Machine shops that make small round steel parts need to find surface cracks before the parts leave the hall. They want to take the test to the machine that made the parts, and not queue at a fixed inspection room. The product is a mobile eddy current crack test station with a six-axis robot arm. The operator loads a part by hand and shuts a guard. The arm then leads the probe over the part.

The buyer is an integrator who fits each station to one customer's parts and site. He teaches new paths, sets up several probes and needs to reach all the control gear from one side. The halls are dry, with level floors and no compressed air. This is a middle-priced product: cost counts, but a steady signal counts for more.

| Need | Target or limit |
|---|---|
| Volume | 20 a year |
| Customer's master part | steel, Ø50 x 64 mm, 1 kg |
| Flaw to find | notch 0.5 wide, 0.5 deep, 8 mm long |
| Coverage | curved surface except the last 4 mm at each end, in two loadings at most |
| Scan per loading | 3 s at most |
| Probe distance | steady within 0.1 mm |
| Probes | four, changed without the operator |
| Arm payload | 0.5 kg |
| Transport | through a doorway 900 x 2,100 mm; 1,350 mm long at most |
| Mass | 280 kg at most |
| Stability | stands a 200 N push at its top |
| Moving | by one person; takes 300 N push or pull |
| Guard | locked while the part turns; opens with 20 N at most; stays where left |
| Supply | 230 V single phase, 800 W |
| Protection | IP20 |

**Design reasoning**

**1. Turn the part, not the probe**

The coils see a track 3 mm wide, so the probe may advance 2.5 mm a turn. Half the part is 32 mm, or 12.8 turns. If the arm circled a still part at 150°/s (25 rpm), that would take 31 s. A spindle at 480 rpm takes 1.6 s, and the arm only has to move at 20 mm/s.

The spindle is vertical and carries a Ø100 three-jaw chuck worked by a key, since there is no air. The jaws grip 22 mm of the part. The probe's tip reaches 6 mm below the coils and needs 2 mm over the jaws, so one loading can't cover everything. Each pass runs 2 mm beyond the middle, and the operator turns the part over.

Chuck, shaft flange and part have about 0.005 kg m² of inertia. Stopping from 50 rad/s in 0.3 s takes 0.005 x 50 / 0.3 = 0.8 N m. A 200 W servo through a 2:1 toothed belt gives 1.2 N m rated.

**2. One plate under spindle and arm**

The probe distance depends on everything between chuck and flange. Bolted to the 3 mm steel worktop, arm and spindle would tilt against each other. Both sit on one 370 x 440 x 20 mm plate of 6061-T6, which is (20/3)³ x 69/210 = 97 times as stiff in bending. It rests on two welded bearers, with a rubber seal round its edge.

**3. Place the arm by its longest stretch**

The arm's base axis stands 205 mm from the spindle. Shoulder to wrist centre can stretch to 135 + √(120² + 38²) = 261 mm. Lifting the probe's tip 22 mm above the part's top needs 242 mm. Without the 15 mm riser it would need 253 mm, leaving less than 8 mm in hand.

**4. Joints without backlash**

At the flange, 331 mm from the shoulder, 0.1 mm is one arc minute. Ordinary planetary gears can lose more than that in backlash, so all six joints use strain wave reducers with crossed roller bearings. A 19-bit encoder on each output resolves 4 µm at that radius.

| Axis | Load at full stretch | Rated |
|---|---|---|
| 1 | none from weight; reaching 150°/s in 0.1 s takes about 0.15 kg m² x 26 rad/s² = 3.9 N m, plus the rotor | 5.4 (peak 16.6) N m |
| 2 | 5.4 N m | 5.4 N m |
| 3 | 2.1 N m | 5.4 N m |
| 4, 5 | 0.6 N m | 1.8 N m |
| 6 | 0.15 N m, payload 30 mm off centre | 1.0 N m |

Axis 2 at full stretch: payload 1.8 (its centre 36 mm beyond the flange), wrist 1.2, forearm 0.5, elbow 1.5, upper arm 0.4 N m, from estimated link masses. At 60% efficiency its 100:1 reducer asks 0.09 N m of a 0.1 N m motor. The brake holds 0.12 x 100 = 12 N m.

Upper arm and forearm are forks. Their second cheeks run on ball bearings, which take tilt off the output bearings.

**5. Change probes with magnets and a comb**

An air-driven changer is ruled out by the site. Two magnets and two pins hold each probe carrier. The arm slides the carrier's groove into a comb, lowers it 4 mm into a recess and lifts off against the magnets. One flat on the carrier lets it seat only one way round. Changer and probe weigh about 0.1 kg, well inside the payload.

The coils stand 0.7 mm off the part. A ceramic ring stands 0.2 mm ahead of them and takes a rub first.

**6. A clear hood that neither falls nor springs up**

The 4 mm polycarbonate hood weighs about 8.6 N m on its hinges when shut. Three friction hinges hold 6 N m, so alone they would let it drop. Two 100 N gas springs at a 32 mm lever carry at least 6.4 N m. Opening then takes at most (6 + 2.2) / 0.54 m = 15 N at the handle. Two aluminium arms behind the cell's sides take the spring forces, so the clear sheet isn't bent. The lock is held by a spring, so it stays shut without power, and it has a manual release.

**7. A narrow cabinet that doesn't tip**

The doorway sets the width. The cabinet is 744 mm deep, 804 over its bumpers. The upright with the screens stands at the rear, so the 7 kg instrument goes at the front. The centre of mass is then an estimated 75 mm behind the middle. With the castors trailing inward, tipping takes 240 x 9.81 x (0.284 − 0.075) / 1.856 = 265 N at the top.

On an uneven floor two castors could briefly carry 120 kg each, or 280 / 2 = 140 kg at the mass limit, and one that breaks could tip the station. With rubber treads, castors of this size are rated at only 100 kg. These have polyurethane treads on polyamide wheels and are rated at 150 kg.

The frame is 40 x 40 x 3 tube, welded. A folded cabinet without tubes would save sawing, but the castors and push bar need thick metal to pull on. With 300 N at mid-span, the Ø25 x 3 push bar sees 40 MPa. With all of it on one bracket, the rear post's wall sees about 120 MPa. The bar's 6061-T6 yields at about 240 MPa, the post's S235 at 235 MPa.

**8. Cables that turn with the arm**

Motor cores and one encoder bus run through tubes in the hollow joints to keyed plugs. The probe's weak signal stays apart: its lead runs outside the arm in slack loops, straight to the instrument. This limits the flange to half a turn each way.

Stop button, lock and standstill monitor go to a safety controller. At a stop the drives brake. After 0.5 s the spindle's torque and the arm's motor supply are cut. The encoders stay powered.

**Making twenty a year**

- No piece justifies a mould or die.
- Cabinet, upright and cell: DC01 sheet, laser cut, mostly bent, with S235 tube and bar; welded, then powder coated.
- Hood: sheet curved hot over a form, then routed; cheeks cemented on.
- Arm links: milled 6061-T6; the turntable is turned first. Joint housings are turned; motor housings and end shields get bearing seat and pilot in one chucking.
- Output hubs: 7075-T6. Rotor shafts: stainless 303. Spindle shaft: C45.
- Connector dish: printed in PA12.
- Bought: reducers, motors, bearings, encoders, brakes, chuck, instrument, screens, control gear, hinges, gas springs, lock and castors.

**Building and reaching it**

1. Weld and coat the cabinet; fit castors, bumpers and push bar.
2. Build spindle and belt drive on the plate, lower it in, then fit chuck and the magazine's comb.
3. Build six joint drives on the bench, then the arm from its base outward, threading bare cores as it grows. The sole goes on last, because the boards are plugged from below.
4. Fit cell and hood, then the upright.
5. Hang the doors, set in the instrument and bolt in the pre-wired electrical plate from behind.

Six screws free the rear panel, and all the rail-mounted control gear faces it. The arm's own controller and drive boards sit in its base. They are reached through the hood with the arm unbolted, so not from the same side, and that need is missed. Before release they must move to the electrical plate, which the model doesn't show yet. Still to be worked out are the plugs at the arm's base for 24 motor and brake cores and the encoder bus, and a way through the process plate that keeps the motors' cores apart from the probe's lead. A trial must then show that the longer cores leave the probe's signal clean.

**Check against the brief**

| Target | Verdict |
|---|---|
| 20 a year | met: no dedicated production moulds or dies |
| Master part | met: chuck and path are sized for it |
| Notch found | to be tested |
| Coverage | met in geometry: 3 mm left at each end, two loadings; signal near the edge to be tested |
| Scan time | met: 1.6 s |
| Distance within 0.1 mm | to be tested; the chuck's run-out is the likeliest cause of trouble, and if it is too large, soft jaws bored in place must replace the hard ones |
| Four probes | four pockets, all within reach; changing and magnet hold to be tested |
| Payload | to be tested: by estimate, axis 2 needs all of its rated 5.4 N m at full stretch, so the links must first get lighter or that drive stronger |
| Doorway, length | met: 804 wide, 1,856 high, 1,213 long |
| Mass | met by estimate: 240 kg |
| 200 N push | tipping met by estimate: 265 N; swinging on the two castors without brakes to be tested; if it swings, all four need brakes |
| 300 N on the push bar | strength met by estimate; moving by one person to be tested |
| Guard | 15 N by estimate, and the hinges' 6 N m hold it where left; lock circuit to be tested on every station |
| 800 W | to be tested: arm supply 360, control supply 120, spindle 200 and instrument 60 W can add up to 740 W before losses, and to 908 W while the arm supply gives its 22 A peak; the arm's and spindle's drives must be set to keep the total within 800 W |
| IP20 | to be tested |
| Middle price | not costed; a priced parts list is needed before release |
| Control gear from one side | missed for the arm's boards |

These weak spots remain:

- Axes 4 to 6 have no brakes, so the probe may sink when motor power is cut. This stays open: either their reducers' friction is shown to hold the loads in section 4's table, or these axes must get brakes.
- The outside probe lead will wear first.
- Spindle spacer and output hubs are fitted to their own housings and bearings, so they aren't freely interchangeable.

design.py (build123d, millimetres) builds the pieces and their assembly, and ends with product, the parts list, where each made piece names the folder of its shop programs. Part 1 of 5:

FILE: design.py
"""Mobile eddy current crack test station: cabinet, guarded cell, part spindle, probe magazine and six-axis arm."""

import math
from contextlib import contextmanager

from build123d import *


# ---------------------------------------------------------------- sizes: cabinet
HALF_X, HALF_Y = 372, 550  # the operator stands at -x
UNDER, TOP, HEIGHT = 128, 1030, 1856  # underside, worktop, top of the upright
SHEET, BEND, WORKTOP = 2, 2, 3
SEAM_X, SEAM_Z, SEAM = -242, 901, 3
BEVEL = 94
TUBE, TUBE_WALL, TUBE_R = 40, 3, 6  # welded frame
PAD = (100, 110, 10)
IN_X, IN_Y = HALF_X - SHEET, HALF_Y - SHEET
RAIL_X, RAIL_Y = IN_X - TUBE / 2, IN_Y - TUBE / 2
FLOOR = UNDER + PAD[2] + TUBE
RAIL_END = IN_X - 3
TOP_RAIL_X = (RAIL_END + SEAM_X - TUBE / 2) / 2
POST_LENGTH = TOP - WORKTOP - TUBE - FLOOR
BEARER, BEARER_Y = (20, 30), (60, 410)
STRAP, STRAP_LENGTH, BACKING = (6, 40), 826, 100  # flat bar: straps for the electrical plate, door head, backing for the push bar
STRAP_Y = IN_Y - TUBE - STRAP[1] / 2
REAR_LIP, REAR_SCREWS, RIVET_NUT_HOLE, RIVET_NUT_HEAD = 12, (230, 560, 890), 7, 1
DOOR, DOOR_DEPTH, DOOR_GAP = (494, 674), 14, 3
DOOR_Y, DOOR_Z = (-270, 270), 530
DOOR_HINGE, DOOR_HINGE_T, DOOR_HINGE_PITCH, DOOR_HINGE_Z, DOOR_SWING = 50, 6, 30, 240, 110
DOOR_STOP, DOOR_STOP_WALL, DOOR_STOP_LENGTH, LOCK_GRIP = 15, 3, 2 * (DOOR_Z - FLOOR - SHEET), 18
KEY_Y, KEY_Z = -220, 268  # from the middle of a door
CASTOR_X, CASTOR_Y, CASTOR_HOLES = 322, 495, (80, 60)
WHEEL, TREAD, TRAIL = 100, 32, 38
BUMPER, BUMPER_OUT, BUMPER_T, BUMPER_Z, BUMPER_SCREWS = 130, 30, 25, 149, (300, 350)
BAR_D, BAR_WALL, BAR_LENGTH, BAR_X, BAR_Z, BAR_OUT = 25, 3, 590, 73, 968, 66.5
BRACKET_W, BRACKET_SPAN, BRACKET_Z, BRACKET_EYE = 26, 544, 927, 33
HOLDER, HOLDER_AT, HOLDER_RIB = (200, 100, 14), (77, 780), 26
CORE, CORE_RISE, CORE_SCREWS = (190, 60, 62), 15, 130
DISH, DISH_AT, DISH_SCREWS, DISH_MOUTH, DISH_WALL, DISH_SLOPE = (142, 170), (258, 292), (122, 75), (97, 126), 3, 30
SOCKET_X, SOCKET_D, SOCKET_FLATS, PLUG_FLATS, CORD_D = 18, 24, 22, 33, 7
VENT, VENT_SCREWS, VENTS = 124, 136, ((-40, 320), (250, 780))  # far end
MAIN_SWITCH_AT = (-130, 820)
BUTTON_HOLE, BUTTON_KEYWAY = 22.5, (3.2, 24.3)  # IEC 60947-5-1: the keyway's width, and the hole across it
STOP_Y, START_Y, LAMP_Y, RESET_AT = -60, 120, (260, 320), (-480, 1080)
BUSHINGS, BUSHING_HOLE = ((125, 15), (-150, -155), (222, -260), (306, -430)), 20  # magazine switches, guard lock, upright's signals, its earth
EARTH_WIRE, SWITCH_LEAD, LOCK_LEAD, PROBE_LEAD = 4.2, 3, 5, 2.5  # the earth wires are 4 mm2
SWITCH_WAYS = [(4 * (k - 1.5), 2.5, SWITCH_LEAD) for k in range(4)] + [(0, -3.5, EARTH_WIRE)]  # where each cable pierces a grommet, and its diameter
INSTRUMENT, INSTRUMENT_AT, INSTRUMENT_FEET = (230, 304, 200), (-200, -270), (180, 250)  # its weight lies forward, against the upright's
PLATE, PLATE_X, PLATE_Z, PLATE_SCREWS = (1000, 540, 2.5), 200, 655, 480  # electrical plate; its gear faces the rear panel
DIN_LENGTH, DIN_Z, DIN_SCREWS = 860, (790, 530), 400  # EN 60715 top-hat rail 35 x 7.5
EARTH_AT, EARTH_SCREWS, EARTH_PITCH = (-330, 400), 130, 12

# ---------------------------------------------------------------- sizes: upright, cell and hood
UPRIGHT_X, LEAN = 252, 15
FOOT_X, FOOT_KNEE, FOOT_END = 163, 1105, -132
SLOPE = (UPRIGHT_X - FOOT_X) / math.sin(math.radians(LEAN))
FOOT_Y = (FOOT_END - HALF_Y) / 2
LIP, SILL = 34, 46
UPRIGHT_SCREWS = [(x, y) for x in (UPRIGHT_X + 20, IN_X - 25) for y in (-RAIL_Y, 0, RAIL_Y)]  # the outer ones go on into the top rails
COVER_SCREWS = [(y, z) for y in (-510, 0, 510) for z in (TOP + 21, HEIGHT - 21)]
SCREEN, SCREEN_AT = (396, 310, 10), (-335, 1642)
PANEL, PANEL_RISE = (340, 270, 8), 181  # up the slope
BEZEL_RIM, SCREEN_DEPTH = 16, 45
CELL_Y, ROOF, CELL_FRONT, CELL_FLANGE = (-130, HALF_Y), 1466, -59, 62
CELL_MID, CELL_W = sum(CELL_Y) / 2, CELL_Y[1] - CELL_Y[0]
CELL_SCREWS = [(x, s * (CELL_W / 2 - 51)) for x in (-20, 220) for s in (-1, 1)]
CELL_STUD = (109, 1198)
HOOD_R, HOOD_FRONT, HOOD_T, HOOD_W, HOOD_GAP = 326, -250, 4, 664, 3
HINGE_X, HINGE_Y, HINGE, HINGE_T, HINGE_BARREL, HINGE_PITCH = 106, (-150, 0, 150), 60, 7, 16, 36
ROOF_BEAM, ROOF_TIE, TIE_SCREWS, BEAM_LENGTH = (25, 15), (8, 25), (-250, 0, 250), 670
HOOD_ARM_T, HOOD_ARM_W, HOOD_ARM_Z, HOOD_ARM_SCREWS = 10, 22, (1215, 1270, 1325, 1380), 18  # behind the cell's sides
HINGE_BAR = (30, HOOD_W - 2 * (HOOD_T + HOOD_ARM_T), 15)
HINGE_Z, HOOD_ROW, ROOF_ROW = ROOF + HINGE_BARREL / 2, HINGE_X - HINGE_PITCH / 2, HINGE_X + HINGE_PITCH / 2
STRUT_TOP, STRUT_FOOT = (HINGE_X - 26, HINGE_Z - 40), (HINGE_X, HINGE_Z - 205)  # the gas springs' balls; the shut hood stays a little heavy
STRUT_BLOCK = (15, 60, (CELL_W - HINGE_BAR[1]) // 2 - SHEET)
HOOD_STOP_Y, HOOD_STOP_W, HOOD_STOP_SCREWS = 75, 44, 24
HANDLE_D, HANDLE_OUT, HANDLE_Z, HANDLE_LENGTH, HANDLE_POSTS = 16, 27, 1090, 540, 440
HOOD_RESTS = -150
LOCK, LOCK_X, LOCK_SCREWS, LOCK_BOLT = (65, 44, 42), -220, (-14, 24), (4, 32)
LOCK_WALL, LOCK_SLOT, LOCK_FLARE, LOCK_ROW, BOLT_D, BOLT_OUT, BOLT_STROKE = 8.5, 5, 3, -7, 8, 12, 12.5  # the bolt crosses the slot into the wall behind it
TONGUE, TONGUE_BLADE, TONGUE_Z, TONGUE_SCREWS, TONGUE_BACKING = (30, 14, 28), 4, 1089, (16, 14), 2

TABLE_X, TABLE_Y, TABLE_T, TABLE_SCREWS = (-130, 240), (40, 480), 20, (-110, 220)
TABLE_UNDER = TOP - TABLE_T
UPPER_RAIL = TABLE_UNDER - BEARER[1] - TUBE / 2
TABLE_CORNER, TABLE_GAP = 10, 3
CABLE_HOLE, TABLE_EARTH = (150, 452, 35), (205, 155)
TABLE_WAYS = [(8, 0, 7), (-8, 0, 5), (0, 8, PROBE_LEAD)]  # the arm's power and data, and the probe's lead
SPINDLE = (-34, 210)
QUILL_D, QUILL_FLANGE, QUILL_CIRCLE, QUILL_LENGTH, QUILL_NOSE = 62, 94, 78, 84, 4
SPINDLE_BEARING = (25, 47, 12)
SHAFT_NECK, SHAFT_FLANGE, SHAFT_NUT, SHAFT_END = 6, 15, 8, 15
CHUCK_D, CHUCK_H, CHUCK_RECESS, CHUCK_CIRCLE = 100, 55, 70, 83  # DIN 6350, size 100
PART_D, PART_H, JAW_STEP, JAW_H = 50, 64, 12, 34  # the part stands on a step of the jaws
BELT_PITCH, BELT_W, BELT_TEETH, PULLEY_TEETH, BELT_SPAN, PULLEY_LENGTH = 5, 9, 70, (40, 20), 98.7, 22  # HTD 5M
PILLAR, PILLAR_GRID, MOTOR_PLATE_T, MOTOR_CIRCLE, INDEX_R = 100, (60, 100), 6, 70, 24
BELT_GUARD, BELT_GUARD_SCREWS = (-155, 62, 68, 102), [(-56, 0), (0, -50), (0, 50)]  # from the motor: both ends, half its width, height
POCKETS, POCKET_PITCH, POCKET_OUT = 4, 40, 34
MAGAZINE_AT, STAND, STAND_SCREWS, NEST_T, NEST_SINK, NEST_LEAD, POCKET_SWITCH_Z = (125, 101), (170, 12, 85), 80, 8, 4, 2.5, 55
CHANGER_D, CHANGER_H, CHANGER_CIRCLE, CONTACT_D, MAGNET_H = 32, 14, 23, 7, 5
CARRIER_H, CARRIER_GROOVE, CARRIER_TOP, CARRIER_SLOT, CARRIER_FLAT = 25, 20, 10, NEST_T + 1, 14
PROBE_D, PROBE_LENGTH, PROBE_SEAT, COIL_D, COIL_LENGTH, COIL_UP, COIL_OUT, PROBE_GAP = 10, 60, 10, 4, 5.5, 6, 5.5, 0.7
GUARD_D, GUARD_LENGTH, GUARD_PROUD = 6, 4, 0.2  # the ceramic ring round the coils

# ---------------------------------------------------------------- sizes: arm; x forward, y to its left, z up
ARM_AT, RISER_T = (150, 300), 15
SHOULDER_Z, UPPER_ARM, ELBOW_RISE, FOREARM, HAND = 135, 135, 38, 120, 70
WRIST_POSE = 90
BASE_R, BASE_BACK, BASE_TOP, BASE_WALL, SOLE_T, SOLE_W, SOLE_FLOOR = 44, -88, 90, 4, 6, 120, 3
SOLE_SCREWS, SOLE_DOWELS = [(x, y) for x in (-74, 14) for y in (-52, 52)], [(-30, -52), (-10, 52)]
BASE_SCREWS = [(x, s * y) for x, y in ((-82.5, 38.5), (28, 28)) for s in (-1, 1)]
PORT, PORT_Z, PORT_PLATE, PORT_SCREWS, PORT_SOCKETS = (62, 58), 47, (74, 78, 4), (56, 66), 13
BOARD, BOARD_HOLES, BOARD_PITCH, BOARD_FIRST = (60, 56, 1.6), (53, 49), 9.6, 16
BUS, BUS_AT, BUS_PITCH, BUS_WAYS, BUS_TAIL = (20.5, 4, 6.4), (3, 24), 2, 10, 5  # the stack-through socket on each board
MOTOR_SOCKETS, PHASE_WAYS, PHASE_PITCH, PHASE_ROW, PHASE_PEGS = (-11.4, 11.4), (5, 3), 2.5, -17.6, 7.2  # Nano-Fit sockets, flush with the board's lower edge
AXIS_1, AXIS_2, AXIS_4, AXIS_5 = 85, 37, 62, 28  # where each output bearing's face lies along its axis
TURNTABLE_D, TURNTABLE_T, LUG_SCREWS, LUG_T, CABLE_SLOT = 86, 12, (71, 16), 9, 13
BARREL_BACK, BARREL_COVER, WRIST_COVER = -33, 17, 12
CHEEK_T, CHEEK_FLOOR, CHEEK_RIM, CHEEK_WAIST, IDLE_T, LID_T = 14, 4, 7, 23, 9, 2
BRIDGE, BRIDGE_Z, BRIDGE_SEAT, BRIDGE_SCREWS = (28, 32), 55, 1, (18, 20)
ELBOW_LEAN, ELBOW_NECK, WRIST_NECK = 20, 33, 24
YOKE, YOKE_NECK, YOKE_POCKET, FORK_T, FORK_IDLE_T, FORK_FLOOR, FORK_RIM, FORK_SCREWS, FORK_DOWELS = 20, 4, 23, 10, 8, 3, 5, 28, 11
TOOL_PILOT, BUSH_FLANGE, BUSH_GRIP = 20, (3.5, 0.8), 0.09
PIN, PIN_LENGTH, PIN_SEAT = 3, 8, 5  # the dowels in the output hubs
ARM_IDLER, WRIST_IDLER = (15, 24, 5), (10, 19, 5)  # bearings 6802 and 6800
FIT, PRESS, TIGHT, BOND, SLIDE = 0.02, 0.006, 0.02, 0.04, 0.01  # a pilot's play, a bearing's and a dowel's interference, the play of a bonded and of a sliding seat
PITCH = {2: 0.4, 3: 0.5, 4: 0.7, 5: 0.8, 6: 1, 8: 1.25}
CLEAR = {2: 2.2, 3: 3.4, 4: 4.5, 5: 5.5, 6: 6.6, 8: 9}
WIDE = {4: 5.5, 5: 6.6, 6: 8}  # where a piece spans a weldment, or is set as it is screwed on
CLINCH = {4: (5.4, 7.9, 2), 6: (8.7, 11, 4)}  # self-clinching nuts: hole, body, height
WASHER = {4: (4.3, 9, 0.8), 5: (5.3, 10, 1), 6: (6.4, 12, 1.6)}


SEAL, BOSS_T, READER_T, READER_FLOOR, SHAFT_FLAT, NIP, TRACK_GAP = (30, 37, 4), 1.5, 1, 0.8, 0.4, 0.02, 0.3
BUS_LEAD, BUS_TAP = 2, 1.2  # the encoders' screened bus of two pairs, and a joint's tap from it


class Cartridge:
    """The sizes of one joint drive. z = 0 is the outer face of its output bearing; reducer, motor, brake and both encoder rings follow toward -z."""

    def __init__(self, **sizes):
        vars(self).update(sizes)
        self.z_cup = -self.cross[2] - self.clamp
        self.z_spigot = self.z_cup - BOSS_T + 0.1
        self.z_seat = self.z_cup - self.cup_length
        self.z_motor = self.z_seat - self.spline_w
        self.z_front = self.z_motor - self.lip
        self.z_room = self.z_front - self.ball[2]
        self.z_stack = self.z_room - self.air - self.winding
        self.z_back = self.z_stack - self.stack - self.winding - self.air
        self.z_end = self.z_back - 1
        self.z_rim = self.z_end - self.rim
        self.z_floor = self.z_back - self.ball[2] - self.wave[3]
        self.z_shield = self.z_floor - self.lip + 0.1
        self.z_reader = self.z_shield - self.brake
        self.z_tip = self.z_reader - TRACK_GAP - self.track
        self.z_tube = self.z_tip - TRACK_GAP - self.track
        self.z_tail = self.z_reader - self.reader
        self.z_plug = self.z_reader - READER_T - self.plug[2]


# wave: the washer's outside, bore, strip and fitted height. plug: across, along and above the reader's flange. pin, cup_pin: the dowels to link and flexspline.
LARGE = Cartridge(  # axes 1 to 3
    name="Large", od=62, circle=56, flange=23, body=62, length=23, screw=3, mount_screw=30, cap=2, collar=5,
    cross=(25, 41, 8), relief=38, hub=30, hub_top=7, hub_circle=20, hub_holes=6, pin=(10, 0), tube=(8, 7), bush=3, clamp=2,
    spline=50, spline_w=4.5, spline_circle=44, spline_screw=35, cup=35.4, cup_length=6.5, boss=23, pilot=11, boss_circle=17, boss_screw=8, cup_pin=30,
    ball=(12, 21, 5), wave=(20.6, 17.6, 0.25, 0.9), lip=1, rim=3, stator=38, stack=8, winding=3.5, air=0.5, rotor=(15, 23), shaft_bore=9, nose=11,
    brake=12, reader=6, track=1.8, reader_d=(24, 36), tail_circle=31, tail_screw=16, plug=(5.6, 15, 8), plug_r=15, lead=2.2)
SMALL = Cartridge(  # axes 4 to 6
    name="Small", od=42, circle=38, flange=7, body=33, length=27, screw=2, mount_screw=12, cap=1.5, collar=3.5,
    cross=(20, 31, 5), relief=27, hub=24, hub_top=5, hub_circle=15, hub_holes=4, pin=(0, -7.5), tube=(5, 4.4), bush=2, clamp=1.5,
    spline=30, spline_w=4, spline_circle=25.5, spline_screw=25, cup=20.2, cup_length=15, boss=12.5, pilot=6, boss_circle=9, boss_screw=6, cup_pin=None,
    ball=(8, 12, 2.5), wave=(11.8, 9.8, 0.15, 0.5), lip=0.8, rim=1.7, stator=21, stack=6, winding=2.2, air=0.3, rotor=(9.5, 12.6), shaft_bore=5.5, nose=7.5,
    brake=0, reader=4.5, track=1.1, reader_d=(13.2, 21), tail_circle=17.4, tail_screw=4, plug=(3.4, 6.4, 3), plug_r=8.4, lead=1.5)
TURNTABLE_Z = AXIS_1 + LARGE.hub_top - 1
BELLY = TURNTABLE_Z + TURNTABLE_T - SHOULDER_Z
BARREL_FACE = AXIS_2 - LARGE.flange
CHEEK_Y, IDLE_Y = AXIS_2 + LARGE.hub_top - 1, BARREL_BACK - BARREL_COVER
YOKE_X, FORK_Y, FORK_IDLE_Y = AXIS_4 + SMALL.hub_top - 1, AXIS_5 + SMALL.hub_top - 1, -SMALL.od / 2 - WRIST_COVER
YOKE_MID = YOKE_X + YOKE_NECK + (YOKE - YOKE_NECK) / 2
LID_SCREWS = [(s * (LARGE.od - CHEEK_RIM) / 2, z) for s in (-1, 1) for z in (0, UPPER_ARM)]
FORK_LID_SCREWS = [(x, s * (SMALL.od - FORK_RIM) / 2) for x in (YOKE_MID + 6, FOREARM) for s in (-1, 1)]

# ---------------------------------------------------------------- features that many pieces use
X, Y, Z = Vector(1, 0, 0), Vector(0, 1, 0), Vector(0, 0, 1)
UP, DOWN = (Align.CENTER, Align.CENTER, Align.MIN), (Align.CENTER, Align.CENTER, Align.MAX)


def facing(point, way, across=None):
    """A place whose z points along way."""
    way = Vector(way)
    return Plane(point, across or (Y if abs(way.X) > 0.9 else X), way).location


def on_y(y):
    """A sketch plane at y, drawn in x and z; it extrudes toward -y."""
    return Plane.XZ.offset(-y)


def circle_of(diameter, count, start=0.0):
    return [(diameter / 2 * math.cos(a), diameter / 2 * math.sin(a)) for a in (math.radians(start + k * 360 / count) for k in range(count))]


def grid(width, height):
    return [(s * width / 2, t * height / 2) for s in (-1, 1) for t in (-1, 1)]


def outline(plane, *corners, edge=fillet):
    """A sketch through corners (u, v) or (u, v, size): a size rounds that corner, or bevels it with edge=chamfer."""
    corners = [c for c, before in zip(corners, corners[-1:] + corners) if math.dist(c[:2], before[:2]) > 1e-6]
    if sum(a[0] * b[1] - a[1] * b[0] for a, b in zip(corners, corners[1:] + corners[:1])) < 0:
        corners.reverse()
    with BuildSketch(plane) as sketch:
        Polygon(*[c[:2] for c in corners], align=None)
        for u, v, size in (c for c in corners if len(c) > 2):
            edge(sketch.vertices().sort_by_distance((u, v, 0))[0], size)
    return sketch.sketch


def lathe(*corners, mode=Mode.ADD):
    """A turned body about z through corners (diameter, z) or (diameter, z, chamfer)."""
    revolve(outline(Plane.XZ, *[(c[0] / 2, *c[1:]) for c in corners], edge=chamfer), Axis.Z, mode=mode)


def folded(plane, *corners, thickness=SHEET, radius=BEND):
    """The section of a bent sheet whose one face runs through corners, with the metal to the left of that way."""
    ways = [(Vector(b) - Vector(a)).normalized() for a, b in zip(corners, corners[1:])]
    near, far = [], []
    for corner, before, after in zip(corners, ways[:1] + ways, ways + ways[-1:]):
        other = Vector(corner) + Z.cross(before + after) * (thickness / (1 + before.dot(after)))
        turn = before.cross(after).Z
        radii = [(), ()] if abs(turn) < 1e-9 else [(radius + thickness,), (radius,)][::1 if turn > 0 else -1]
        near.append((*corner, *radii[0]))
        far.append((other.X, other.Y, *radii[1]))
    return outline(plane, *near, *far[::-1])


def block(xs, ys, zs, mode=Mode.ADD):
    """A box between two values of each coordinate."""
    with Locations(tuple(sum(pair) / 2 for pair in (xs, ys, zs))):
        Box(*[abs(b - a) for a, b in (xs, ys, zs)], mode=mode)


def holes(face, spots, diameter, depth):
    """Flat-ended holes into the face, at spots (u, v) on it."""
    with Locations(face), Locations(*spots):
        Cylinder(diameter / 2, depth, align=DOWN, mode=Mode.SUBTRACT)


def tapped(face, spots, size, depth):
    """Blind metric threads, drilled three pitches deeper."""
    holes(face, spots, size, depth)
    holes(face, spots, size - PITCH[size], depth + 3 * PITCH[size])


def counterbored(face, spots, size, depth, sink):
    holes(face, spots, CLEAR[size], depth)
    holes(face, spots, {3: 6.5, 4: 8, 5: 10, 6: 11, 8: 15}[size], sink)


def countersunk(face, spots, size, depth):
    holes(face, spots, CLEAR[size], depth)
    with Locations(face), Locations(*spots):
        Cone(size / 2, 1.12 * size, 0.62 * size, align=DOWN, mode=Mode.SUBTRACT)


def window(face, spot, width, height, radius, depth):
    """A rounded opening or pocket into the face."""
    with BuildSketch(Plane(face)) as opening:
        with Locations(spot):
            RectangleRounded(width, height, radius)
    extrude(opening.sketch, -depth, mode=Mode.SUBTRACT)


def keyway(face, spot, depth):
    """The notch at the edge of a 22 mm device's hole, for the lug that keeps it from turning."""
    width, across = BUTTON_KEYWAY
    with Locations(face), Locations(spot):
        Box(width, across - BUTTON_HOLE / 2, depth, align=(Align.CENTER, Align.MIN, Align.MAX), mode=Mode.SUBTRACT)


def seat(face, diameter, depth, lead=0.3):
    """A bore with its lead-in."""
    holes(face, [(0, 0)], diameter, depth)
    with Locations(face):
        Cone(diameter / 2, diameter / 2 + lead, lead, align=DOWN, mode=Mode.SUBTRACT)


def level(z, way=1):
    """The face at height z that looks up, or down; u and v on the lower one are x and -y."""
    return facing((0, 0, z), Z * way)


def side(y, way=-1):
    """The face at y that looks toward -y, where u and v are x and z, or toward +y, where they are x and -z."""
    return facing((0, y, 0), Y * way)


def front(x, way=1):
    """The face at x that looks toward +x, where u and v are y and z, or toward -x, where they are y and -z."""
    return facing((x, 0, 0), X * way)


def flipped(spots):
    return [(u, -v) for u, v in spots]


def moved(spots, by):
    return [(u + by[0], v + by[1]) for u, v, *_ in spots]


# ---------------------------------------------------------------- frame
def square_tube(length):
    """A sawn length along z, about its middle."""
    with BuildSketch() as section:
        RectangleRounded(TUBE, TUBE, TUBE_R)
        RectangleRounded(TUBE - 2 * TUBE_WALL, TUBE - 2 * TUBE_WALL, TUBE_R - TUBE_WALL, mode=Mode.SUBTRACT)
    extrude(section.sketch, length / 2, both=True)


def make_long_rail():
    with BuildPart() as rail:
        square_tube(2 * RAIL_Y - TUBE)
        holes(front(TUBE / 2), [(0, 0)], 6.6, TUBE_WALL)  # vent for welding
    return rail.part


def make_base_rail():
    with BuildPart() as rail:
        square_tube(2 * RAIL_END)
        holes(front(TUBE / 2), [(FLOOR - TUBE / 2 - BUMPER_Z, s * x) for x in BUMPER_SCREWS for s in (-1, 1)], 5, TUBE_WALL)
    return rail.part


def make_top_rail():
    with BuildPart() as rail:
        square_tube(RAIL_END - SEAM_X + TUBE / 2)
        holes(side(TUBE / 2, 1), [(0, TOP_RAIL_X - x) for x, _ in UPRIGHT_SCREWS[::3]], 6, TUBE_WALL)
    return rail.part


def make_front_post():
    with BuildPart() as post:
        square_tube(POST_LENGTH)
        holes(front(TUBE / 2), [(0, 0)], 6.6, TUBE_WALL)  # vent for welding
    return post.part


def make_rear_post():
    middle = FLOOR + POST_LENGTH / 2
    with BuildPart() as post:
        square_tube(POST_LENGTH)
        holes(front(TUBE / 2), [(0, z - middle) for z in REAR_SCREWS], RIVET_NUT_HOLE, TUBE_WALL)
        bracket = [(BAR_X + BRACKET_SPAN / 2 - RAIL_X, BRACKET_Z - middle)]
        holes(side(-TUBE / 2), bracket, CLEAR[8], TUBE_WALL)
        holes(side(TUBE / 2, 1), flipped(bracket), 15, TUBE_WALL)  # lets the screw's head through
    return post.part


def make_table_bearer():
    with BuildPart() as bearer:
        Box(RAIL_X - SEAM_X + BEARER[1], *BEARER, align=DOWN)
        tapped(level(0), [(x - (RAIL_X + SEAM_X) / 2, 0) for x in TABLE_SCREWS], 6, 12)
    return bearer.part


def make_plate_strap():
    with BuildPart() as strap:
        Box(*STRAP, STRAP_LENGTH, align=UP)
        holes(front(STRAP[0] / 2), [(0, PLATE_Z - FLOOR - SHEET + s * PLATE_SCREWS / 2) for s in (-1, 1)], 6, STRAP[0])
    return strap.part


def make_door_head():  # lies flat behind the strip over the doors
    with BuildPart() as head:
        Box(STRAP[1], 2 * (IN_Y - 2 * BEND), STRAP[0], align=UP)
    return head.part


def make_bar_backing():  # takes the push bar's front bracket to the post
    with BuildPart() as backing:
        Box(STRAP[1], STRAP[0], BACKING, align=DOWN)
        holes(side(-STRAP[0] / 2), [(BAR_X - BRACKET_SPAN / 2 - SEAM_X - (TUBE + STRAP[1]) / 2, BRACKET_Z - TOP + WORKTOP + TUBE)], CLEAR[8], STRAP[0])
    return backing.part


def make_castor_pad():
    with BuildPart() as pad:
        with BuildSketch():
            RectangleRounded(PAD[0] - 4, PAD[1] - 4, 5)
        extrude(amount=PAD[2])
        holes(level(PAD[2]), grid(*CASTOR_HOLES), 8, PAD[2])
    return pad.part


def make_door_stop():
    leg, wall = DOOR_STOP, DOOR_STOP_WALL
    with BuildPart() as stop:
        extrude(outline(Plane.XY, (0, 0), (leg, 0), (leg, wall), (wall, wall), (wall, leg), (0, leg)), DOOR_STOP_LENGTH / 2, both=True)
    return stop.part


# ---------------------------------------------------------------- panels
DISH_HOLES = [(s * DISH_SCREWS[0] / 2, k * DISH_SCREWS[1]) for s in (-1, 1) for k in (-1, 0, 1)]
CORE_HOLES = [(s * CORE_SCREWS / 2, 0) for s in (-1, 1)]
CORE_AT = (HOLDER_AT[0], HOLDER_AT[1] + CORE_RISE)
BEVEL_FACE = facing((BEVEL / 2 - HALF_X, 0, TOP - BEVEL / 2), (-1, 0, 1), Y)
CONSOLE = [(SEAM_X, TOP), (BEVEL - HALF_X, TOP), (-HALF_X, TOP - BEVEL), (-HALF_X, SEAM_Z + 1), (26 - HALF_X, SEAM_Z + 1)]
DOOR_HINGE_HOLES = [(DOOR_HINGE_PITCH / 2, s * DOOR_HINGE_Z + t * DOOR_HINGE_PITCH / 2) for s in (-1, 1) for t in (-1, 1)]
DOOR_AXIS = (DOOR[0] + DOOR_GAP) / 2
DOOR_HOLES = [(DOOR_AXIS - u, v) for u, v in DOOR_HINGE_HOLES]
JAMB_HOLES = [spot for y in DOOR_Y for spot in moved(DOOR_HINGE_HOLES, (y + DOOR_AXIS, DOOR_Z))]
VENT_HOLES = [spot for vent in VENTS for spot in moved(grid(VENT_SCREWS, VENT_SCREWS), vent)]
GEAR_HOLES = [(k * DIN_SCREWS, z - PLATE_Z) for z in DIN_Z for k in (-1, 0, 1)] + [(EARTH_AT[0] + s * EARTH_SCREWS / 2, EARTH_AT[1] - PLATE_Z) for s in (-1, 1)]
LOCK_Y = CELL_MID - HOOD_W / 2 - 1 - LOCK[1] / 2
WORKTOP_NUTS = {6: UPRIGHT_SCREWS[1::3] + moved(CELL_SCREWS, (0, CELL_MID)), 4: [(LOCK_X + x, LOCK_Y + LOCK_ROW) for x in LOCK_SCREWS]}


def end_panel(inward):
    """An end of the cabinet, its outer face at y = 0, with a lip round the rear post."""
    corners = [(SEAM_X + SEAM / 2, 0), (HALF_X, 0), (HALF_X, inward * REAR_LIP)]
    extrude(folded(Plane.XY.offset(UNDER), *corners[::inward]), TOP - UNDER)
    holes(side(-SHEET), [(x, BUMPER_Z) for x in BUMPER_SCREWS], 5, 2 * SHEET)  # tapped as one with the base rail


def make_near_end_panel():
    with BuildPart() as panel:
        end_panel(1)
        holes(side(0), [(BAR_X + s * BRACKET_SPAN / 2, BRACKET_Z) for s in (-1, 1)], CLEAR[8], SHEET)
        holes(side(0), moved(CORE_HOLES, CORE_AT), CLEAR[6], SHEET)
        holes(side(0), moved(DISH_HOLES, DISH_AT), CLINCH[4][0], SHEET)
        window(side(0), DISH_AT, DISH_MOUTH[0] + 9, DISH_MOUTH[1] + 11, 2, SHEET)
    return panel.part


def make_far_end_panel():
    with BuildPart() as panel:
        end_panel(-1)
        for vent in VENTS:
            window(side(-SHEET), vent, VENT + 1, VENT + 1, 2, SHEET)
        holes(side(-SHEET), VENT_HOLES, CLINCH[4][0], SHEET)
        holes(side(-SHEET), [MAIN_SWITCH_AT], BUTTON_HOLE, SHEET)
        keyway(side(0, 1), flipped([MAIN_SWITCH_AT])[0], SHEET)
    return panel.part


def make_rear_panel():
    with BuildPart() as panel:
        block((0, SHEET), (REAR_LIP + 1 - HALF_Y, HALF_Y - REAR_LIP - 1), (BUMPER_Z + BUMPER_T / 2 + 2, TOP))
        holes(front(SHEET), [(s * RAIL_Y, z) for z in REAR_SCREWS for s in (-1, 1)], WIDE[5], SHEET)
    return panel.part


def make_floor_pan():
    with BuildPart() as pan:
        with BuildSketch():
            RectangleRounded(2 * IN_X - 2, 2 * RAIL_Y + 20, 3)
            with Locations(*[(x, s * RAIL_Y) for x in (SEAM_X, RAIL_X) for s in (-1, 1)]):
                RectangleRounded(TUBE + 12, TUBE + 12, 3, mode=Mode.SUBTRACT)
        extrude(amount=SHEET)
        holes(level(SHEET), moved(grid(*INSTRUMENT_FEET), INSTRUMENT_AT), CLEAR[5], SHEET)
    return pan.part


def table_outline(out=0):
    """The process plate's outline, or one that runs so far outside it."""
    with BuildSketch() as sketch:
        with Locations((sum(TABLE_X) / 2, sum(TABLE_Y) / 2)):
            RectangleRounded(TABLE_X[1] - TABLE_X[0] + 2 * out, TABLE_Y[1] - TABLE_Y[0] + 2 * out, TABLE_CORNER + out)
    return sketch.sketch


def make_worktop():
    with BuildPart() as top:
        extrude(outline(Plane.XY, (SEAM_X, -IN_Y), (IN_X - 1, -IN_Y, 3), (IN_X - 1, IN_Y, 3), (SEAM_X, IN_Y)), -WORKTOP)
        extrude(table_outline(TABLE_GAP), -WORKTOP, mode=Mode.SUBTRACT)
        holes(level(0), [spot for spot in UPRIGHT_SCREWS if spot[1]], 6, WORKTOP)  # tapped as one with the top rails
        for size, spots in WORKTOP_NUTS.items():
            holes(level(0), spots, CLINCH[size][0], WORKTOP)
        holes(level(0), BUSHINGS, BUSHING_HOLE, WORKTOP)
    return top.part


def make_front_frame():
    back = SEAM_X - SEAM / 2
    with BuildPart() as frame:
        extrude(folded(Plane.XY.offset(UNDER), (back, HALF_Y), (-HALF_X, HALF_Y), (-HALF_X, -HALF_Y), (back, -HALF_Y)), SEAM_Z - 1 - UNDER)
        holes(side(-HALF_Y), [(-x, BUMPER_Z) for x in BUMPER_SCREWS], 5, 2 * HALF_Y)  # tapped as one with the base rails
        for y in DOOR_Y:
            window(front(-IN_X), (y, DOOR_Z), DOOR[0] + 2 * DOOR_GAP, DOOR[1] + 2 * DOOR_GAP, 2, SHEET)
        holes(front(-IN_X), JAMB_HOLES, CLINCH[4][0], SHEET)
    return frame.part


def make_door():  # a shallow pan, its face at x = 0
    w, h, corner = DOOR[0] / 2, DOOR[1] / 2, SHEET + BEND + 1
    with BuildPart() as door:
        extrude(folded(Plane.XY, (DOOR_DEPTH, w), (0, w), (0, -w), (DOOR_DEPTH, -w)), h - corner, both=True)
        extrude(folded(Plane.XZ, (DOOR_DEPTH, h), (0, h), (0, -h), (DOOR_DEPTH, -h)), w - corner, both=True)
        holes(front(SHEET), DOOR_HOLES, CLINCH[4][0], SHEET)
        with BuildSketch(Plane.YZ):  # two flats keep the lock from turning
            with Locations((KEY_Y, KEY_Z)):
                Circle(9.7)
                Rectangle(20, 16.4, mode=Mode.INTERSECT)
        extrude(amount=SHEET, mode=Mode.SUBTRACT)
    return door.part


def make_console():
    with BuildPart() as console:
        extrude(folded(Plane.XZ, *CONSOLE), IN_Y, both=True)
        holes(BEVEL_FACE, [(y, 0) for y in (STOP_Y, START_Y, *LAMP_Y)], BUTTON_HOLE, SHEET)
        keyway(BEVEL_FACE, (STOP_Y, 0), SHEET)
    return console.part


def make_console_end():
    back = SEAM_X - SEAM / 2
    with BuildPart() as end:
        extrude(outline(Plane.XZ, (back, TOP), *[(*c, SHEET + BEND) for c in CONSOLE[1:4]], (back, SEAM_Z + 1)), SHEET / 2, both=True)
    return end.part


def make_electrical_plate():  # the gear stands on its face at x = 0
    with BuildPart() as plate:
        with BuildSketch(Plane.YZ):
            RectangleRounded(*PLATE[:2], 5)
        extrude(amount=-PLATE[2])
        holes(front(0), grid(2 * STRAP_Y, PLATE_SCREWS), WIDE[6], PLATE[2])
        holes(front(0), GEAR_HOLES, CLINCH[4][0], PLATE[2])
    return plate.part


# ---------------------------------------------------------------- fittings on the outside
def make_bumper():  # the cabinet's corner is its origin; it is turned over for the other hand
    out, leg = BUMPER_OUT, BUMPER - BUMPER_OUT
    with BuildPart() as bumper:
        extrude(outline(Plane.XY, (0, 0, 3.5), (-leg, 0), (-leg, out, 10), (out, out, 24), (out, -leg, 10), (0, -leg)), BUMPER_T / 2, both=True)
        counterbored(side(out, 1), [(x - HALF_X, 0) for x in BUMPER_SCREWS], 5, out, 13)
    return bumper.part


def make_push_bar():
    with BuildPart() as bar:
        Cylinder(BAR_D / 2, BAR_LENGTH)
        Hole(BAR_D / 2 - BAR_WALL)
    return bar.part


def make_bar_bracket():  # its foot at y = 0, its screw on the y axis
    rise, eye = BAR_Z - BRACKET_Z, BRACKET_EYE / 2
    with BuildPart() as bracket:
        corners = [(0, -14), (0, 14), (-8, 14, 6), (21 - BAR_OUT, rise - 8, 6), (21 - BAR_OUT, rise + eye, 5), (-BAR_OUT - eye, rise + eye, 16), (-BAR_OUT - eye, rise - 12, 16), (-22, -14, 12)]
        extrude(outline(Plane.YZ, *corners), BRACKET_W / 2, both=True)
        holes(front(BRACKET_W / 2), [(-BAR_OUT, rise)], BAR_D + 0.3, BRACKET_W)
        tapped(side(0, 1), [(0, 0)], 8, 16)
        holes(side(21 - BAR_OUT, 1), [(0, -rise)], 5, 12)
    return bracket.part


def make_cord_core():
    with BuildPart() as core:
        with BuildSketch():
            SlotOverall(*CORE[:2])
            RectangleRounded(CORE_SCREWS - 30, CORE[1] - 16, 10, mode=Mode.SUBTRACT)
        extrude(amount=CORE[2])
        holes(level(CORE[2]), CORE_HOLES, CLEAR[6], CORE[2])
    return core.part


def make_cord_holder():  # the ribbed plate that keeps the coiled mains cord on
    with BuildPart() as plate:
        with BuildSketch():
            RectangleRounded(*HOLDER[:2], 5)
        extrude(amount=HOLDER[2])
        with Locations((0, 0, HOLDER[2])), GridLocations(0, HOLDER_RIB, 1, 3):
            Box(HOLDER[0], 9, 6, align=DOWN, mode=Mode.SUBTRACT)
        tapped(level(0, -1), moved(CORE_HOLES, (0, -CORE_RISE)), 6, 8)
    return plate.part


DISH_SHELF = DISH_MOUTH[1] * math.sin(math.radians(DISH_SLOPE))
SHELF = Pos(0, DISH_MOUTH[1] / 2, 0) * Rot(90 - DISH_SLOPE, 0, 0) * Pos(0, -DISH_SHELF / 2, 0)


def make_connector_dish():  # the panel's face is z = 0; the sockets look down and out from a sloping shelf
    slope = math.radians(DISH_SLOPE)

    def wedge(wall, mode):
        w, top, bottom = DISH_MOUTH[0] / 2 + wall, DISH_MOUTH[1] / 2 + wall / math.cos(slope), -DISH_MOUTH[1] / 2 - wall / math.cos(slope)
        shelf = (top - bottom) * math.sin(slope)
        deep = shelf * math.cos(slope)
        with BuildPart() as hollow:
            extrude(outline(Plane.YZ, (top, 0), (top - shelf * math.sin(slope), -deep), (bottom, 0)), w, both=True)
            extrude(outline(Plane.XZ, (w, 0), (w - deep / 5, -deep), (deep / 5 - w, -deep), (-w, 0)), DISH[1], both=True, mode=Mode.INTERSECT)
        add(hollow.part, mode=mode)

    with BuildPart() as dish:
        with BuildSketch():
            RectangleRounded(*DISH, 6)
        extrude(amount=DISH_WALL)
        wedge(DISH_WALL + 1, Mode.ADD)
        wedge(0, Mode.SUBTRACT)
        with Locations((0, 0, 0)):
            Box(*DISH_MOUTH, DISH_WALL, align=UP, mode=Mode.SUBTRACT)
        holes(level(DISH_WALL), DISH_HOLES, CLEAR[4], DISH_WALL)
        with BuildSketch(Plane(SHELF)) as seats:  # two flats keep each socket from turning
            with GridLocations(2 * SOCKET_X, 0, 2, 1):
                Circle(SOCKET_D / 2 + 0.2)
            Rectangle(DISH[0], SOCKET_FLATS + 0.4, mode=Mode.INTERSECT)
        extrude(seats.sketch, -DISH_WALL - 2, mode=Mode.SUBTRACT)
    return dish.part


# ---------------------------------------------------------------- upright
SLOPE_WAY = Vector(math.sin(math.radians(LEAN)), 0, math.cos(math.radians(LEAN)))
PANEL_FACE = facing(Vector(FOOT_X, FOOT_Y, FOOT_KNEE) + SLOPE_WAY * PANEL_RISE, SLOPE_WAY.cross(Y), -Y)
SCREEN_FACE = facing((UPRIGHT_X, *SCREEN_AT), -X, -Y)
FOOT_TOP = FOOT_KNEE + SLOPE * SLOPE_WAY.Z


def screen_opening(face, size):
    window(face, (0, 0), size[0] - 2 * BEZEL_RIM + 1, size[1] - 2 * BEZEL_RIM + 1, 2, SHEET)
    holes(face, grid(size[0] - BEZEL_RIM, size[1] - 2 * BEZEL_RIM), CLEAR[4], SHEET)


def make_upright_shell():
    with BuildPart() as shell:
        extrude(folded(Plane.XZ, (IN_X, HEIGHT - LIP), (IN_X, HEIGHT), (UPRIGHT_X, HEIGHT), (UPRIGHT_X, TOP), (UPRIGHT_X + LIP, TOP)), IN_Y, both=True)
        screen_opening(SCREEN_FACE, SCREEN)
        window(front(UPRIGHT_X + SHEET), (FOOT_Y, TOP + 208), 370, 356, 10, SHEET)  # into the foot
        holes(level(TOP + SHEET), UPRIGHT_SCREWS[:3], WIDE[6], SHEET)
        holes(front(UPRIGHT_X + SHEET), [(CELL_MID + y, TIE_Z) for y in TIE_SCREWS], WIDE[6], SHEET)
        holes(front(IN_X), COVER_SCREWS[1::2], CLINCH[4][0], SHEET)
    return shell.part


def make_upright_sill():
    with BuildPart() as sill:
        extrude(folded(Plane.XZ, (IN_X - SILL, TOP), (IN_X, TOP), (IN_X, TOP + LIP)), IN_Y, both=True)
        holes(level(TOP + SHEET), UPRIGHT_SCREWS[3:], WIDE[6], SHEET)
        holes(front(IN_X), COVER_SCREWS[::2], CLINCH[4][0], SHEET)
    return sill.part


def make_upright_near_end():
    with BuildPart() as end:
        corners = [(FOOT_X, TOP), (HALF_X, TOP), (HALF_X, HEIGHT, 4), (UPRIGHT_X, HEIGHT, 4), (UPRIGHT_X, FOOT_TOP), (FOOT_X, FOOT_KNEE, 4)]
        extrude(outline(Plane.XZ, *corners), SHEET / 2, both=True)
    return end.part


def make_upright_far_end():
    with BuildPart() as end:
        extrude(outline(Plane.XZ, (UPRIGHT_X, TOP), (HALF_X, TOP), (HALF_X, HEIGHT, 4), (UPRIGHT_X, HEIGHT, 4)), SHEET / 2, both=True)
    return end.part


def make_foot_front():
    tip = Vector(FOOT_X, 0, FOOT_KNEE) + SLOPE_WAY * (SLOPE - SHEET / math.tan(math.radians(LEAN)))
    with BuildPart() as foot:
        extrude(folded(on_y(FOOT_END - SHEET), (tip.X, tip.Z), (FOOT_X, FOOT_KNEE), (FOOT_X, TOP)), FOOT_END - SHEET + IN_Y)
        screen_opening(PANEL_FACE, PANEL)
        holes(front(FOOT_X + SHEET), [RESET_AT], BUTTON_HOLE, SHEET)
    return foot.part


def make_foot_side():
    with BuildPart() as end:
        extrude(outline(Plane.XZ, (FOOT_X, TOP), (UPRIGHT_X, TOP), (UPRIGHT_X, FOOT_TOP, 1), (FOOT_X, FOOT_KNEE, 4)), SHEET / 2, both=True)
    return end.part


def make_upright_cover():
    with BuildPart() as cover:
        block((0, SHEET), (1 - IN_Y, IN_Y - 1), (TOP + 2, HEIGHT - 4))
        holes(front(SHEET), COVER_SCREWS, WIDE[4], SHEET)
    return cover.part


# ---------------------------------------------------------------- cell and hood, about the cell's middle in y
HINGE_HOLES = [y + s * HINGE_PITCH / 2 for y in HINGE_Y for s in (-1, 1)]
HOOD_STOP_HOLES = [HOOD_STOP_Y + s * HOOD_STOP_SCREWS / 2 for s in (-1, 1)]
TONGUE_HOLES = moved(grid(*TONGUE_SCREWS), (LOCK_X + LOCK_BOLT[0], TONGUE_Z))
BAR_MID = ROOF - HOOD_T - HINGE_BAR[2] / 2
BAR_END_HOLES = [(s * HOOD_ARM_SCREWS / 2, 0) for s in (-1, 1)]
TIE_Z = ROOF - SHEET - ROOF_TIE[1] / 2
CHEEK_HEEL, CHEEK_TIP = (CELL_FRONT + 20, TOP + HOOD_GAP), (HINGE_X - 6, ROOF - HOOD_T)


def cheek_edge(z, inside=0):
    """The point at height z that lies so far ahead of the rear edge of the hood's cheek."""
    return CHEEK_HEEL[0] + (CHEEK_TIP[0] - CHEEK_HEEL[0]) * (z - CHEEK_HEEL[1]) / (CHEEK_TIP[1] - CHEEK_HEEL[1]) - inside, z


HOOD_ARM_HOLES = [cheek_edge(z, 14) for z in HOOD_ARM_Z]


def make_cell_housing():
    w, turn = CELL_W / 2, SHEET + BEND
    with BuildPart() as housing:
        corners = [(w - CELL_FLANGE, TOP), (w, TOP), (w, ROOF), (-w, ROOF), (-w, TOP), (CELL_FLANGE - w, TOP)]
        extrude(folded(Plane.YZ.offset(CELL_FRONT), *corners), UPRIGHT_X - 1 - CELL_FRONT)
        brow = CELL_FRONT + (ROOF - TOP - 2 * turn) * math.tan(math.radians(LEAN))
        extrude(outline(Plane.XZ, (CELL_FRONT, TOP + turn), (brow, ROOF - turn), (brow, ROOF), (CELL_FRONT, ROOF)), w, both=True, mode=Mode.SUBTRACT)
        block((0, HINGE_X + 2), (-HOOD_W / 2 - 2, HOOD_W / 2 + 2), (ROOF - SHEET, ROOF), Mode.SUBTRACT)  # the hood nests here
        holes(level(ROOF), [(ROOF_ROW, y) for y in HINGE_HOLES + HOOD_STOP_HOLES], CLEAR[6], SHEET)
        holes(level(TOP + SHEET), CELL_SCREWS, WIDE[6], SHEET)
        holes(side(-w), [CELL_STUD], CLEAR[6], SHEET)
    return housing.part


def make_hood_shell():
    with BuildPart() as shell:
        extrude(folded(Plane.XZ, (HINGE_X - 2, ROOF), (HOOD_FRONT, ROOF), (HOOD_FRONT, TOP + HOOD_GAP), thickness=HOOD_T, radius=HOOD_R - HOOD_T), HOOD_W / 2, both=True)
        holes(level(ROOF), [(HOOD_ROW, y) for y in HINGE_HOLES], WIDE[6], HOOD_T)  # wide, so that the sheet can grow with heat
        holes(front(HOOD_FRONT + HOOD_T), [(s * HANDLE_POSTS / 2, HANDLE_Z) for s in (-1, 1)], WIDE[5], HOOD_T)
    return shell.part


def hood_cheek():
    x, z = HOOD_FRONT + HOOD_T, ROOF - HOOD_T
    extrude(outline(Plane.XZ, (x, TOP + HOOD_GAP), (*CHEEK_HEEL, 5), CHEEK_TIP, (x, z, HOOD_R - HOOD_T)), HOOD_T / 2, both=True)
    holes(side(-HOOD_T / 2), HOOD_ARM_HOLES, WIDE[5], HOOD_T)


def make_near_hood_cheek():
    with BuildPart() as cheek:
        hood_cheek()
        holes(side(-HOOD_T / 2), TONGUE_HOLES, WIDE[4], HOOD_T)
    return cheek.part


def make_far_hood_cheek():
    with BuildPart() as cheek:
        hood_cheek()
    return cheek.part


def make_roof_beam():  # welded under the roof, for the hinges and the stop
    with BuildPart() as beam:
        Box(ROOF_BEAM[0], BEAM_LENGTH, ROOF_BEAM[1], align=DOWN)
        holes(level(0), [(0, y) for y in HINGE_HOLES + HOOD_STOP_HOLES], 6, ROOF_BEAM[1])
    return beam.part


def make_roof_tie():  # welded under the roof's rear edge, and screwed to the upright
    with BuildPart() as tie:
        Box(ROOF_TIE[0], BEAM_LENGTH, ROOF_TIE[1])
        holes(front(ROOF_TIE[0] / 2), [(y, 0) for y in TIE_SCREWS], 6, ROOF_TIE[0])
    return tie.part


def make_strut_block():  # welded to the cell's side, for a gas spring's lower ball
    with BuildPart() as foot:
        Box(*STRUT_BLOCK, align=DOWN)
        tapped(level(0), [(0, 0)], 6, 12)
    return foot.part


def make_hinge_bar():  # under the hood: it takes the hinges and ties both arms together
    with BuildPart() as bar:
        Box(*HINGE_BAR)
        holes(level(HINGE_BAR[2] / 2), [(0, y) for y in HINGE_HOLES], 6, HINGE_BAR[2])
        for s in (-1, 1):
            tapped(side(s * HINGE_BAR[1] / 2, s), BAR_END_HOLES, 5, 12)
    return bar.part


def hood_arm(hand):
    """Runs from the hinge bar down the cheek, so that the gas spring and the hinges' friction don't bend the clear sheet."""
    top, low, back = ROOF - HOOD_T - 0.6, HOOD_ARM_Z[0] - HOOD_ARM_W / 2, HOOD_ROW + HINGE_BAR[0] / 2 + 2
    face, spots = side(hand * HOOD_ARM_T / 2, hand), flipped if hand > 0 else list
    corners = [(*cheek_edge(low, 3), 8), (back, STRUT_TOP[1] - 10, 20), (back, top, 2), (*cheek_edge(top, 40), 2), (*cheek_edge(low, 3 + HOOD_ARM_W), 8)]
    extrude(outline(Plane.XZ, *corners), HOOD_ARM_T / 2, both=True)
    countersunk(face, spots(moved(BAR_END_HOLES, (HOOD_ROW, BAR_MID))), 5, HOOD_ARM_T)
    holes(face, spots(HOOD_ARM_HOLES), 5, HOOD_ARM_T)
    holes(face, spots([STRUT_TOP]), 6, HOOD_ARM_T)


def make_near_hood_arm():
    with BuildPart() as arm:
        hood_arm(-1)
    return arm.part


def make_far_hood_arm():
    with BuildPart() as arm:
        hood_arm(1)
    return arm.part


def make_tongue_backing():  # inside the cheek: it spreads the pull on the tongue
    with BuildPart() as plate:
        with BuildSketch():
            RectangleRounded(TONGUE[0], TONGUE[2], 2)
        extrude(amount=TONGUE_BACKING)
        holes(level(TONGUE_BACKING), grid(*TONGUE_SCREWS), CLEAR[4], TONGUE_BACKING)
    return plate.part


def make_hood_stop():  # the open hood leans on its nose
    nose = -HINGE_PITCH / 2 - HINGE_BARREL / 2
    with BuildPart() as stop:
        extrude(outline(Plane.XZ, (-12, 0), (14, 0), (14, 30, 5), (nose, 30, 2), (nose, 18, 2), (-12, 18, 6.5)), HOOD_STOP_W / 2, both=True)
        counterbored(level(30), [(0, s * HOOD_STOP_SCREWS / 2) for s in (-1, 1)], 6, 30, 10)
    return stop.part


def make_hood_handle():
    with BuildPart() as handle:
        Cylinder(HANDLE_D / 2, HANDLE_LENGTH)
        tapped(front(HANDLE_D / 2), [(0, s * HANDLE_POSTS / 2) for s in (-1, 1)], 5, 10)
    return handle.part


def make_handle_post():
    with BuildPart() as post:
        lathe((CLEAR[5], 0), (12, 0, 0.5), (12, HANDLE_OUT - 5.5), (CLEAR[5], HANDLE_OUT - 5.5))
        with Locations(facing((0, 0, HANDLE_OUT), Y)):
            Cylinder(HANDLE_D / 2, HANDLE_D, mode=Mode.SUBTRACT)
    return post.part


# ---------------------------------------------------------------- process plate and spindle
ARM = Pos(*ARM_AT, TOP + RISER_T) * Rot(0, 0, -90)
MOTOR_AT = (SPINDLE[0] + BELT_SPAN, SPINDLE[1])
TABLE_HOLES = [(x, y) for x in TABLE_SCREWS for y in BEARER_Y]
STAND_HOLES = [(s * STAND_SCREWS / 2, 0) for s in (-1, 1)]
POCKET_X = [(k - (POCKETS - 1) / 2) * POCKET_PITCH for k in range(POCKETS)]
SHAFT_THREAD = -QUILL_LENGTH - SHAFT_NUT
SHAFT_TIP = SHAFT_THREAD - PULLEY_LENGTH


def under_arm(spots):
    return [(ARM_AT[0] + y, ARM_AT[1] - x) for x, y in spots]

def make_process_plate():
    with BuildPart() as plate:
        extrude(table_outline(), -TABLE_T)
        face = level(0)
        counterbored(face, TABLE_HOLES, 6, TABLE_T, 9)
        seat(Pos(*SPINDLE), QUILL_D, TABLE_T, 0.5)
        seat(Pos(*CABLE_HOLE[:2]), CABLE_HOLE[2], TABLE_T, 0.5)
        holes(face, under_arm(SOLE_SCREWS) + moved(circle_of(QUILL_CIRCLE, 4, 45), SPINDLE) + moved(grid(*PILLAR_GRID), MOTOR_AT) + [TABLE_EARTH], 6, TABLE_T)
        holes(face, under_arm(SOLE_DOWELS), 5 - TIGHT, 12)
        holes(face, moved(STAND_HOLES, MAGAZINE_AT), CLEAR[5], TABLE_T)
    return plate.part


def make_spindle_housing():  # z = 0 is its nose
    outer, width, neck = SPINDLE_BEARING[1] - PRESS, SPINDLE_BEARING[2], -QUILL_NOSE - TABLE_T
    bore = SPINDLE_BEARING[1] - 5
    with BuildPart() as housing:
        lathe((outer, 0, 0.5), (QUILL_D - FIT, 0, 1), (QUILL_D - FIT, neck), (QUILL_FLANGE, neck, 0.5), (QUILL_FLANGE, neck - 10, 0.5), (QUILL_D, neck - 10), (QUILL_D, -QUILL_LENGTH, 1),
              (outer, -QUILL_LENGTH, 0.5), (outer, width - QUILL_LENGTH), (bore, width - QUILL_LENGTH), (bore, -width), (outer, -width))
        holes(level(neck), circle_of(QUILL_CIRCLE, 4, 45), CLEAR[6], 10)
    return housing.part


def make_spindle_shaft():  # z = 0 is the shoulder on the upper bearing
    bore, face = SPINDLE_BEARING[0] + PRESS, SHAFT_NECK + SHAFT_FLANGE
    with BuildPart() as shaft:
        lathe((0, face + 2.5), (CHUCK_RECESS - FIT, face + 2.5, 0.5), (CHUCK_RECESS - FIT, face), (CHUCK_D, face, 0.5), (CHUCK_D, SHAFT_NECK, 0.5), (31, SHAFT_NECK), (31, 0), (bore, 0),
              (bore, SHAFT_THREAD, 1), (SHAFT_END - FIT, SHAFT_THREAD), (SHAFT_END - FIT, SHAFT_TIP + 0.5, 0.5), (0, SHAFT_TIP + 0.5))
        holes(level(face), circle_of(CHUCK_CIRCLE, 3, 0), 8, SHAFT_FLANGE)
        tapped(level(SHAFT_TIP + 0.5, -1), [(0, 0)], 5, 11)
        block((SHAFT_END / 2 - 0.5, SHAFT_END), (-5, 5), (SHAFT_TIP, SHAFT_THREAD - 1), Mode.SUBTRACT)  # flat for the set screw
    return shaft.part


def make_spindle_spacer():  # its length sets the bearings' preload: it is ground to the measured distance between its housing's shoulders
    bore, length = SPINDLE_BEARING[0] + 0.1, QUILL_LENGTH - 2 * SPINDLE_BEARING[2]
    with BuildPart() as spacer:
        lathe((bore, 0, 0.5), (31, 0, 0.3), (31, length, 0.3), (bore, length, 0.5))
    return spacer.part


def make_motor_plate():  # its slots tension the belt
    w, h, tip = PILLAR_GRID[0] / 2 + 14, PILLAR_GRID[1] / 2 + 11, INDEX_R - BELT_SPAN
    with BuildPart() as plate:
        extrude(outline(Plane.XY, (w, -h, 6), (w, h, 6), (-w, h, 6), (-w, 14, 5), (tip - 14, 14, 8), (tip - 14, -14, 8), (-w, -14, 5), (-w, -h, 6)), -MOTOR_PLATE_T)
        with BuildSketch():
            Circle(25.2)
            with Locations(*grid(*PILLAR_GRID)):
                SlotOverall(12, CLEAR[6])
            with Locations(*circle_of(MOTOR_CIRCLE, 4, 45), *BELT_GUARD_SCREWS):
                Circle(2.5)
            with Locations((tip, 0)):
                Circle(4)
        extrude(amount=-MOTOR_PLATE_T, mode=Mode.SUBTRACT)
    return plate.part


def make_belt_guard():  # a pan under the motor plate; it comes off with the belt still tight
    front_end, back_end, w, h = BELT_GUARD
    corner, face = SHEET + BEND + 1, level(0)
    with BuildPart() as guard:
        extrude(folded(Plane.XZ, (front_end, h), (front_end, -SHEET), (back_end, -SHEET), (back_end, h)), w - corner, both=True)
        extrude(folded(Plane.YZ.offset(front_end + corner), (-w, h), (-w, -SHEET), (w, -SHEET), (w, h)), back_end - front_end - 2 * corner)
        window(face, (0, 0), 64, 64, 4, SHEET)
        window(face, (40, 0), 27, 36, 4, SHEET)
        holes(face, grid(*PILLAR_GRID), 14, SHEET)
        holes(face, [(INDEX_R - BELT_SPAN, 0)], 18, SHEET)
        holes(face, BELT_GUARD_SCREWS, CLEAR[5], SHEET)
    return guard.part


def make_index_flag():  # also keeps the pulley on
    with BuildPart() as flag:
        extrude(outline(Plane.XY, (-11, -11, 6), (INDEX_R + 5, -6, 2), (INDEX_R + 5, 6, 2), (-11, 11, 6)), -SHEET)
        holes(level(0), [(0, 0)], CLEAR[5], SHEET)
    return flag.part
